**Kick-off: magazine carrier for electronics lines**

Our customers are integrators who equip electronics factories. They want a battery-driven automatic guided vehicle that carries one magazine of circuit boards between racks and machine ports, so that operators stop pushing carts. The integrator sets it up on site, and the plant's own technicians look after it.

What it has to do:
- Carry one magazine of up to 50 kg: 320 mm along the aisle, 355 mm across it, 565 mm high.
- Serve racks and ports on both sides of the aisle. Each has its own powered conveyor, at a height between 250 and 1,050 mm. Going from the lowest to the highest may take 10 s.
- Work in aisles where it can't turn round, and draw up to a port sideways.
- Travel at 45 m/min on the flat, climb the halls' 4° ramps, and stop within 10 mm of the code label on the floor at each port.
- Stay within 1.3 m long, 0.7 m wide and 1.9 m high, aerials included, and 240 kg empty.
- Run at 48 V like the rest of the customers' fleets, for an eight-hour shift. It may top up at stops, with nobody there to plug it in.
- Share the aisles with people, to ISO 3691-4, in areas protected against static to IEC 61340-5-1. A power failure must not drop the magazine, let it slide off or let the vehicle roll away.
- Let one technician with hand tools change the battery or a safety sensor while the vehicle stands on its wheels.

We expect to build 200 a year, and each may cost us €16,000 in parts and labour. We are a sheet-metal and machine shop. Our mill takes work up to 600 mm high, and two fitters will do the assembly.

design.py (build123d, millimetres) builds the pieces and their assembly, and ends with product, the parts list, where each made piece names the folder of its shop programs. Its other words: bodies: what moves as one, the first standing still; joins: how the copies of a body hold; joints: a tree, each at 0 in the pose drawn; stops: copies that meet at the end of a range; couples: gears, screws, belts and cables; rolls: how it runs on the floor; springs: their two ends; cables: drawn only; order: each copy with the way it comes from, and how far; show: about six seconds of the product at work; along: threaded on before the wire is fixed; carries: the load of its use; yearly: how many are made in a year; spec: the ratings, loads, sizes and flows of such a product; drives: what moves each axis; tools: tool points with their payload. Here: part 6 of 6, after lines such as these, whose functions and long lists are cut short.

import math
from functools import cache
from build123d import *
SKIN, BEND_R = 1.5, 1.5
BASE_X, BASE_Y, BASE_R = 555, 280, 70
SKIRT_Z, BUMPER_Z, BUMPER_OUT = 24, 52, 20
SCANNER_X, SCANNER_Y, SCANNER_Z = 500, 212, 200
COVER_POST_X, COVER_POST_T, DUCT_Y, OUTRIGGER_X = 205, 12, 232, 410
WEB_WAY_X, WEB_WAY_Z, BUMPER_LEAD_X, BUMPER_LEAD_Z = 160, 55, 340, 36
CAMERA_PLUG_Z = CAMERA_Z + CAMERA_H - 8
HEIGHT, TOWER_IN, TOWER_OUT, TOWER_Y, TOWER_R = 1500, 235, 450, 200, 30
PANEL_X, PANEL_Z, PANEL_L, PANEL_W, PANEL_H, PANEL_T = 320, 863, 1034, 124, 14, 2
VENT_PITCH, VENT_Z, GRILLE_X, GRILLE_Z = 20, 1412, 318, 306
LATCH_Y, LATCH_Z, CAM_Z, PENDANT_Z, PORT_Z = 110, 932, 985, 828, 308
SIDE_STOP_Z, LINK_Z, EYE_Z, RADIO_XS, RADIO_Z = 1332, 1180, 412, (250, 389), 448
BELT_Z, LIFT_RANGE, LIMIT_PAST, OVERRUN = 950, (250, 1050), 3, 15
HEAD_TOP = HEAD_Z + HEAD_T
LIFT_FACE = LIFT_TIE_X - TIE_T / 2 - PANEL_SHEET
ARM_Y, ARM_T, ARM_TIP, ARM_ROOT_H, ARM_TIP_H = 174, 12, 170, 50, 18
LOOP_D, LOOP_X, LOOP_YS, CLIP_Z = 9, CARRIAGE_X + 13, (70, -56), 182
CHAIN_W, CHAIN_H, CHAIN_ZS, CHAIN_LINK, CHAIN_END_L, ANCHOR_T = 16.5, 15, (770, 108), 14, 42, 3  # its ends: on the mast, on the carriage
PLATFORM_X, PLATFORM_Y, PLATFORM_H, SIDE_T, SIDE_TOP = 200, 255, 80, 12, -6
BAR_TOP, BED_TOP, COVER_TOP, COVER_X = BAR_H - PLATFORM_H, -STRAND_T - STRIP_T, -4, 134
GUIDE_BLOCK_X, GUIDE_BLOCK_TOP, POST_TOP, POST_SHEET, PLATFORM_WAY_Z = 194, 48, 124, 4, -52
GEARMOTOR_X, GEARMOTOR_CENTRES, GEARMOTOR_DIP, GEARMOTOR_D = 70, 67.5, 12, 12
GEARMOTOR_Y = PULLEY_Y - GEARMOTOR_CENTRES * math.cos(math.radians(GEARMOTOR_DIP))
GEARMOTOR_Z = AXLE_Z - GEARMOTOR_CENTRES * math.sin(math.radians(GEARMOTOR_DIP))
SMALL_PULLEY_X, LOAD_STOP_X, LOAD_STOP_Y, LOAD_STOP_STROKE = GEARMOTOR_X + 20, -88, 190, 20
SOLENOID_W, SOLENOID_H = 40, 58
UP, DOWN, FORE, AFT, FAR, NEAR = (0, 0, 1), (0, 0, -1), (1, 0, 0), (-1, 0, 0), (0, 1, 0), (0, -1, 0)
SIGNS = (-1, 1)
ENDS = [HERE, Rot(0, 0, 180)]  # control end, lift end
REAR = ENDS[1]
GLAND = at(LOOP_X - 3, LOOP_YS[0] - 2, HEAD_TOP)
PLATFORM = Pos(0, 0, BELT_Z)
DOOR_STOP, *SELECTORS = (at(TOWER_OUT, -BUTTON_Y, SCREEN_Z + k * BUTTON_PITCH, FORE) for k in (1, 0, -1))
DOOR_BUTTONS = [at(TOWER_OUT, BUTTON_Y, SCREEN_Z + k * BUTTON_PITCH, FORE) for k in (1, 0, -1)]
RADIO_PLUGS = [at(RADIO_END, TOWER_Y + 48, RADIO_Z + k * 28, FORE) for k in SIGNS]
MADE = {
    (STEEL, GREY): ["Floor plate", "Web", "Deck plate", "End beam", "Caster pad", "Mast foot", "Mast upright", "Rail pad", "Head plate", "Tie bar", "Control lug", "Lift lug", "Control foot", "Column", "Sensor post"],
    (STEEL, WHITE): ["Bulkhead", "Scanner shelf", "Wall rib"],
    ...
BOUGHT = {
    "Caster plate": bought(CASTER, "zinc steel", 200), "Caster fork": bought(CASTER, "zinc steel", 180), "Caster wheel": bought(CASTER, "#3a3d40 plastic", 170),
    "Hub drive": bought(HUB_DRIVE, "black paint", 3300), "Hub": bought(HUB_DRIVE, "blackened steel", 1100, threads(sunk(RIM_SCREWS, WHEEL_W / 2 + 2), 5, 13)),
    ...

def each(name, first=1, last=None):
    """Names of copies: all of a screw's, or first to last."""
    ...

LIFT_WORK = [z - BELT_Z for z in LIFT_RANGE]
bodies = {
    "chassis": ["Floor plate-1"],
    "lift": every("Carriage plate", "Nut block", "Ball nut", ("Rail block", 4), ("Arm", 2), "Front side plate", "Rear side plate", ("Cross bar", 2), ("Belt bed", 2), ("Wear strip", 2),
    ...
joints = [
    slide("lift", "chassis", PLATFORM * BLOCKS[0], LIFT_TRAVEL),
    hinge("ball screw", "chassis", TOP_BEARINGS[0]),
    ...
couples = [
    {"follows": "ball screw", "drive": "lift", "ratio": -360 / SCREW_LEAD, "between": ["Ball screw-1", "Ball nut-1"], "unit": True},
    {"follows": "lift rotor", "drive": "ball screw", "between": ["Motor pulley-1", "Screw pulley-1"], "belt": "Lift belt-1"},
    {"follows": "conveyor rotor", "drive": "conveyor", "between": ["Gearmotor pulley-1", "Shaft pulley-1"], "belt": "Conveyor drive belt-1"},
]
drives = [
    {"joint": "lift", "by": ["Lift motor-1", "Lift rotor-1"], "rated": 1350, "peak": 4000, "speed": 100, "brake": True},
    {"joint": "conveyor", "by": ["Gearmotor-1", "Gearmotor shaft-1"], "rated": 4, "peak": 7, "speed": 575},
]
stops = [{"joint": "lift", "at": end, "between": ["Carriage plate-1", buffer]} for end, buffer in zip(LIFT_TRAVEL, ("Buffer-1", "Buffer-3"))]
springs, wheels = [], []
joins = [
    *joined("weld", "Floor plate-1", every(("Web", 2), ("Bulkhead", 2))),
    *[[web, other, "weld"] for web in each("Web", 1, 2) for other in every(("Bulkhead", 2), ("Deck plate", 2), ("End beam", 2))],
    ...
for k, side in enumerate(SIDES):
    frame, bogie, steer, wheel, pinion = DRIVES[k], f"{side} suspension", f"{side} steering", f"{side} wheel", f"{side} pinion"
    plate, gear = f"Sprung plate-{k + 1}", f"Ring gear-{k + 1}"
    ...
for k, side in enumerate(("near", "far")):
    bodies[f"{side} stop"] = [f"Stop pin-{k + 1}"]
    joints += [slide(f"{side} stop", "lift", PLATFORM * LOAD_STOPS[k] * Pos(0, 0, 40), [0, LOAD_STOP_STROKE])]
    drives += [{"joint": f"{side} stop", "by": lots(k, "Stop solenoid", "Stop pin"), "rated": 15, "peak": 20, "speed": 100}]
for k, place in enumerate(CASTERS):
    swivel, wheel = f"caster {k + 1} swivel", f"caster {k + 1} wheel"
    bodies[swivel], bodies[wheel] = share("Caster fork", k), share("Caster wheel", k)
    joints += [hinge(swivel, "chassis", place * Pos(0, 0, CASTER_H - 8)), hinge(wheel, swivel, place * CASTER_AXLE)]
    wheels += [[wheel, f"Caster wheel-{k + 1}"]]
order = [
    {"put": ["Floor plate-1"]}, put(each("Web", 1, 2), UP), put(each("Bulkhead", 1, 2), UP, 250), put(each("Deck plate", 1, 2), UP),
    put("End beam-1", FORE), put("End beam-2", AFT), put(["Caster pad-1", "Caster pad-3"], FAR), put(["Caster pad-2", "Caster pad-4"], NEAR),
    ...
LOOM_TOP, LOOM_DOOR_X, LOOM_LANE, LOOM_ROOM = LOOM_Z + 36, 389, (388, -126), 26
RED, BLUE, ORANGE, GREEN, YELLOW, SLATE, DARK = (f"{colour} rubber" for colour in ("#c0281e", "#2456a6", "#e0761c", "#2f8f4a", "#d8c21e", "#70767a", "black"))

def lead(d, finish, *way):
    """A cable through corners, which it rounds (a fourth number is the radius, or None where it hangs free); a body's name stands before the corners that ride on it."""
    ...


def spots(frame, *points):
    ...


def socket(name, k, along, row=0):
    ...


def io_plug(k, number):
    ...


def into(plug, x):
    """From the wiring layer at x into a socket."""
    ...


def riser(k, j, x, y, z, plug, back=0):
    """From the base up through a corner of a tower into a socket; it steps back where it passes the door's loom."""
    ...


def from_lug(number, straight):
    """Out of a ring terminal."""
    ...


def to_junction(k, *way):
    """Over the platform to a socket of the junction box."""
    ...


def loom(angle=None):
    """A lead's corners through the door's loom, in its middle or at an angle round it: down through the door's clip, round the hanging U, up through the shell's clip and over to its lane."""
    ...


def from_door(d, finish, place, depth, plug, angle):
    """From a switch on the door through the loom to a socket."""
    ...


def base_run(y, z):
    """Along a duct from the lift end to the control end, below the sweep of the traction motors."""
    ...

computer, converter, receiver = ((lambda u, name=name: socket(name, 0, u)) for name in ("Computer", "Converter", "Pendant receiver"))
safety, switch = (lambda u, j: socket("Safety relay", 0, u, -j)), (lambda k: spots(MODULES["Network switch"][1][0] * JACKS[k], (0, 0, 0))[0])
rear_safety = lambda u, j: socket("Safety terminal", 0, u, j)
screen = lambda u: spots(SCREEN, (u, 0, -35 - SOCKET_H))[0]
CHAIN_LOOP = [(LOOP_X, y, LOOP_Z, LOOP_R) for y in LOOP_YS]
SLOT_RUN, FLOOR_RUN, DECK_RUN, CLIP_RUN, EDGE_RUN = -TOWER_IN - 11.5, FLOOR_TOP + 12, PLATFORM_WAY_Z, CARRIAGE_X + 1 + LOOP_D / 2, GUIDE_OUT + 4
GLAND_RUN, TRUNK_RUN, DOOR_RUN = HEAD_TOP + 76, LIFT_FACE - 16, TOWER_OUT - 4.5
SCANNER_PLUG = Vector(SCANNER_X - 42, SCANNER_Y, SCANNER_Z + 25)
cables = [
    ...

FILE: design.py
    lead(4, YELLOW, (-420, 110, SIDE_STOP_Z - 11), (-420, 110, 1120), (-428, 0, 1000), *into(rear_safety(22, 1), -428)),
    *[lead(3, SLATE, (-432, y, SIDE_STOP_Z - 11), (-432, y, 1200), (-418, v, 1120), (-418, v, 960), *into(io_plug(1, n), -418)) for y, v, n in ((-10, -14, 9), (-90, -20, 6))],

    # The platform's cable is tied down the guide, and runs on in a hanging energy chain, drawn without its links
    lead(CHAIN_H, "black plastic", (LOOP_X, LOOP_YS[0], CHAIN_ZS[0]), *CHAIN_LOOP, "lift", (LOOP_X, LOOP_YS[1], BELT_Z + CHAIN_ZS[1])),
    lead(LOOP_D, DARK, (LIFT_FACE - 13, 88, 1068), (LIFT_FACE - 13, 88, 1130), (-426, GLAND.position.Y, 1220), (-426, GLAND.position.Y, GLAND_RUN), *spots(GLAND, (0, 0, GLAND_RUN - HEAD_TOP), (0, 0, -40)), (LOOP_X, LOOP_YS[0], 1200), *CHAIN_LOOP,
         "lift", *spots(PLATFORM, (LOOP_X, LOOP_YS[1], CLIP_Z), (CLIP_RUN, -96, CLIP_Z), (CLIP_RUN, 14 - ARM_Y, CLIP_Z), (CLIP_RUN, 14 - ARM_Y, 120), (SLOT_RUN, 14 - ARM_Y, 75), (SLOT_RUN, -ARM_Y, 10), (SLOT_RUN, -ARM_Y, DECK_RUN),
                        (-180, -ARM_Y, DECK_RUN), (-130, -165, DECK_RUN), (-36, -165, DECK_RUN))),
    lead(3, SLATE, *to_junction(6, (LOAD_STOP_X, SOLENOID_W / 2 - LOAD_STOP_Y, -25), (LOAD_STOP_X, -115, -25))), lead(3, SLATE, *to_junction(9, (LOAD_STOP_X, LOAD_STOP_Y - SOLENOID_W / 2, -25), (LOAD_STOP_X, 80, -25))),
    lead(3, DARK, *to_junction(7, (-60, 18 - PLATFORM_Y, -52), (-60, -212, -52), (-60, -212, -15), (-60, -100, -15))),
    lead(5, ORANGE, *to_junction(8, (GEARMOTOR_X - 125, GEARMOTOR_Y, GEARMOTOR_Z), (-75, GEARMOTOR_Y, GEARMOTOR_Z), (-75, 60, -25))),
    lead(3, DARK, *to_junction(10, (0, 0, COVER_TOP - 30), (0, 0, -46), (20, -40, -46))), lead(3, DARK, *to_junction(11, (60, PLATFORM_Y - 18, -52), (60, 208, -52), (-63, 208, -52), (-63, 100, -52))),
    *[lead(3, DARK, *to_junction(k, (i * (GUIDE_BLOCK_X + 13), j * 140, 30), (i * EDGE_RUN, j * 140, 30), (i * EDGE_RUN, j * 140, DECK_RUN), (i * EDGE_RUN, j * 4, DECK_RUN))) for i, j, k in ((-1, -1, 0), (-1, 1, 2), (1, 1, 3), (1, -1, 5))],
    *[lead(4, DARK, *to_junction(k, *arc, (i * (EDGE_RUN + 4), -i * 150, 40), (i * (EDGE_RUN + 4), -i * 150, -28), (i * (EDGE_RUN + 4), 0, DECK_RUN)))
      for i, k, arc in ((1, 4, [(GUIDE_BLOCK_X, -20, 86), (GUIDE_BLOCK_X, -100, 94, 70)]), (-1, 1, [(-GUIDE_BLOCK_X - 10, -10, 94), (-EDGE_RUN, -10, 94), (-EDGE_RUN, 90, 94, 60)]))],

    # The door's seven leads hang free for over 500 mm between two clips, which are 140 mm apart when it is shut and 200 when it is wide open; both stand clear of the shell's lip.
    lead(6, BLUE, "door", *into(screen(-40), LOOM_DOOR_X)[::-1], *loom(), *into(switch(4), 350)),
    *[from_door(*way) for way in ((4, YELLOW, DOOR_STOP, 42, safety(0, -1), 180), (3, BLUE, SELECTORS[0], 40, converter(10), 120), (3, YELLOW, SELECTORS[1], 40, safety(11, -1), 240),
                                  (3, YELLOW, DOOR_BUTTONS[1], 25, safety(22, -1), 300), (3, YELLOW, DOOR_BUTTONS[2], 25, safety(33, -1), 60))],
    lead(3, GREEN, "door", *from_lug(3, 30), (DOOR_RUN, 60, 530), (DOOR_RUN, 60, loom(0)[1][2]), *loom(0)[1:], *from_lug(7, 30)[::-1]),

    lead(3, SLATE, "door", *into(spots(DOOR_BUTTONS[0], (0, 0, -25))[0], 396)[::-1], *into(screen(36), 396)),
    *[lead(4, YELLOW, (PANEL_X, j * 172, SIDE_STOP_Z), (PANEL_X, j * 152, SIDE_STOP_Z), (366, j * 152, SIDE_STOP_Z), (366, j * 152, safety(44, j).Z), *into(safety(44, j), 366)) for j in SIGNS],
    *[lead(4, SLATE, (PANEL_X, j * 182, LINK_Z + 15), (PANEL_X, j * 153, LINK_Z + 15), (358, j * 153, LINK_Z + 15), (358, j * 153, 1300), (358, j * 60, 1300), *into(computer(j * 60), 358)) for j in SIGNS],
    *[lead(3, DARK, (PANEL_X, j * 184, EYE_Z), (PANEL_X, j * 153, EYE_Z), (360, j * 153, EYE_Z), (360, j * 153, 960), (360, io_plug(0, n).Y, 960), *into(io_plug(0, n), 360)) for j, n in ((-1, 3), (1, 6))],
    lead(3, SLATE, (GRILLE_X, SKIN + 25 - TOWER_Y, GRILLE_Z), (GRILLE_X, -154, GRILLE_Z), (372, -154, GRILLE_Z), (372, -154, 1370), (372, -48, 1370), *into(computer(-48), 372)),
    lead(5, BLUE, (TOWER_OUT - 18, 0, PORT_Z), (397, 0, PORT_Z), (397, -135, PORT_Z), (397, -135, 760), (377, -132, 810), (377, -132, switch(6).Z), *into(switch(6), 377)),
    *[lead(d, finish, *spots(plug, (0, 0, 14)), (x, plug.position.Y, plug.position.Z, r), (x, 244, z, r), (370 + u, 236, z), (370 + u, 236, 300), (370 + u, 168 + u, 300), (380 + u, 146 + u, 420), (380 + u, 146 + u, 1395 + u),
           (380 + u, 44 + u, 1395 + u), *into(computer(44 + u), 380 + u))
      for d, finish, plug, x, z, u, r in ((7, DARK, RADIO_PLUGS[1], 505, 360, -3.5, 57), (7, DARK, RADIO_PLUGS[0], 484, 352, 3.5, 33))],

    # The scanners' leads lie slack under the hood, so that a scanner lifts until its plug is in reach.
    *[lead(d, finish, (SCANNER_PLUG.X, SCANNER_Y, z), (445, SCANNER_Y, z), (405, 246, z), (350, 246, z), (350, 201, z), (turn, 201, z), *riser(0, 1, x, y, z, plug))
      for d, finish, turn, x, y, z, plug in ((6, BLUE, 380, 404, 186, SCANNER_PLUG.Z + 3, switch(1)), (4, YELLOW, 440, 440, 172, SCANNER_PLUG.Z - 3, safety(-11, 1)))],
    *[lead(d, finish, *spots(REAR, SCANNER_PLUG + Vector(0, 0, z), (360, SCANNER_Y, SCANNER_PLUG.Z + z)), *base_run(y, FLOOR_RUN), *riser(0, -1, x, 176, 170, plug, back))
      for d, finish, z, y, x, plug, back in ((6, BLUE, 3, -DUCT_Y, 406, switch(5), LOOM_ROOM), (4, YELLOW, -3, -DUCT_Y - 8, 436, safety(-11, -1), 0))],
    *[lead(4, YELLOW, *spots(ENDS[k], (BUMPER_LEAD_X, BASE_Y, BUMPER_LEAD_Z), (BUMPER_LEAD_X, 255, BUMPER_LEAD_Z), (BUMPER_LEAD_X, 255, 185)), *riser(k, 1, 432, 186, 185, plug)) for k, plug in enumerate((safety(-33, 1), rear_safety(-22, -1)))],
    lead(5, BLUE, (48, 0, CAMERA_PLUG_Z), (70, 0, CAMERA_PLUG_Z), (70, 0, FLOOR_RUN), (70, -80, FLOOR_RUN), (WEB_WAY_X - 4, -110, WEB_WAY_Z), (WEB_WAY_X - 4, -198, WEB_WAY_Z), *base_run(-198, WEB_WAY_Z)[2:], *riser(0, -1, 404, 181, 160, computer(-30), LOOM_ROOM)),
    lead(4, SLATE, socket("Gyro", 0, 0), socket("Gyro", 0, 0) + Vector(0, 0, 18), (WEB_WAY_X + 4, -60, 75), (WEB_WAY_X + 4, -110, WEB_WAY_Z), (WEB_WAY_X + 4, -190, WEB_WAY_Z), *base_run(-190, WEB_WAY_Z)[2:], *riser(0, -1, 401.5, 186, 152, computer(-14) + Vector(0, 0, 5), LOOM_ROOM)),
    *[lead(3, GREEN, *from_lug(1 + k, 240), *spots(end, (225, -175, 75), (WEB_WAY_X, -175, WEB_WAY_Z + 5), (WEB_WAY_X, -125, WEB_WAY_Z + 5)), *from_lug(4 + k, 25)[::-1]) for k, end in enumerate(ENDS)],
    lead(3, "steel", *from_lug(6, 12), (-110, 100, 1.5), (-160, 100, 1.5)),  # drag wire against static
]

product = {
    "name": "Twin-tower PCB magazine carrier AGV",
    "yearly": 200,
    "pieces": {**{name: {"folder": name.lower().replace(" ", "_"), "material": material, "finish": finish} for (material, finish), names in MADE.items() for name in names}, **BOUGHT},
    "bodies": bodies, "joins": joins, "joints": joints, "stops": stops, "couples": couples, "springs": springs, "drives": drives, "cables": cables, "order": order,
    "rolls": {"along": list(FORE), "wheels": wheels},
    "tools": [{"on": "Wear strip-1", "at": [0, 0, BELT_Z], "payload_kg": 50}],
    "carries": [{"on": each("Wear strip", 1, 2), "newtons": 490}],  # the load lies on the two belts, which slide on these strips
    "show": [
        {"move": {"roll": 500, "lift": LIFT_WORK[0]}, "seconds": 2},
        {"move": {"front steering": 90, "rear steering": 90, "near stop": LOAD_STOP_STROKE, "far stop": LOAD_STOP_STROKE}, "seconds": 1},
        {"move": {"lift": LIFT_WORK[1], "front steering": 0, "rear steering": 0}, "seconds": 2},
        {"move": {"near stop": 0}, "seconds": 0.4},
        {"move": {"conveyor": 900}, "seconds": 1.5, "steady": True},
        {"move": {"lift": 0, "far stop": 0, "roll": 0}, "seconds": 1.2},
    ],
    "spec": {"size": [2 * (BASE_X + BUMPER_OUT), 2 * (BASE_Y + BUMPER_OUT), None], "grams": 190000, "volts": 48, "run_hours": 8},
}
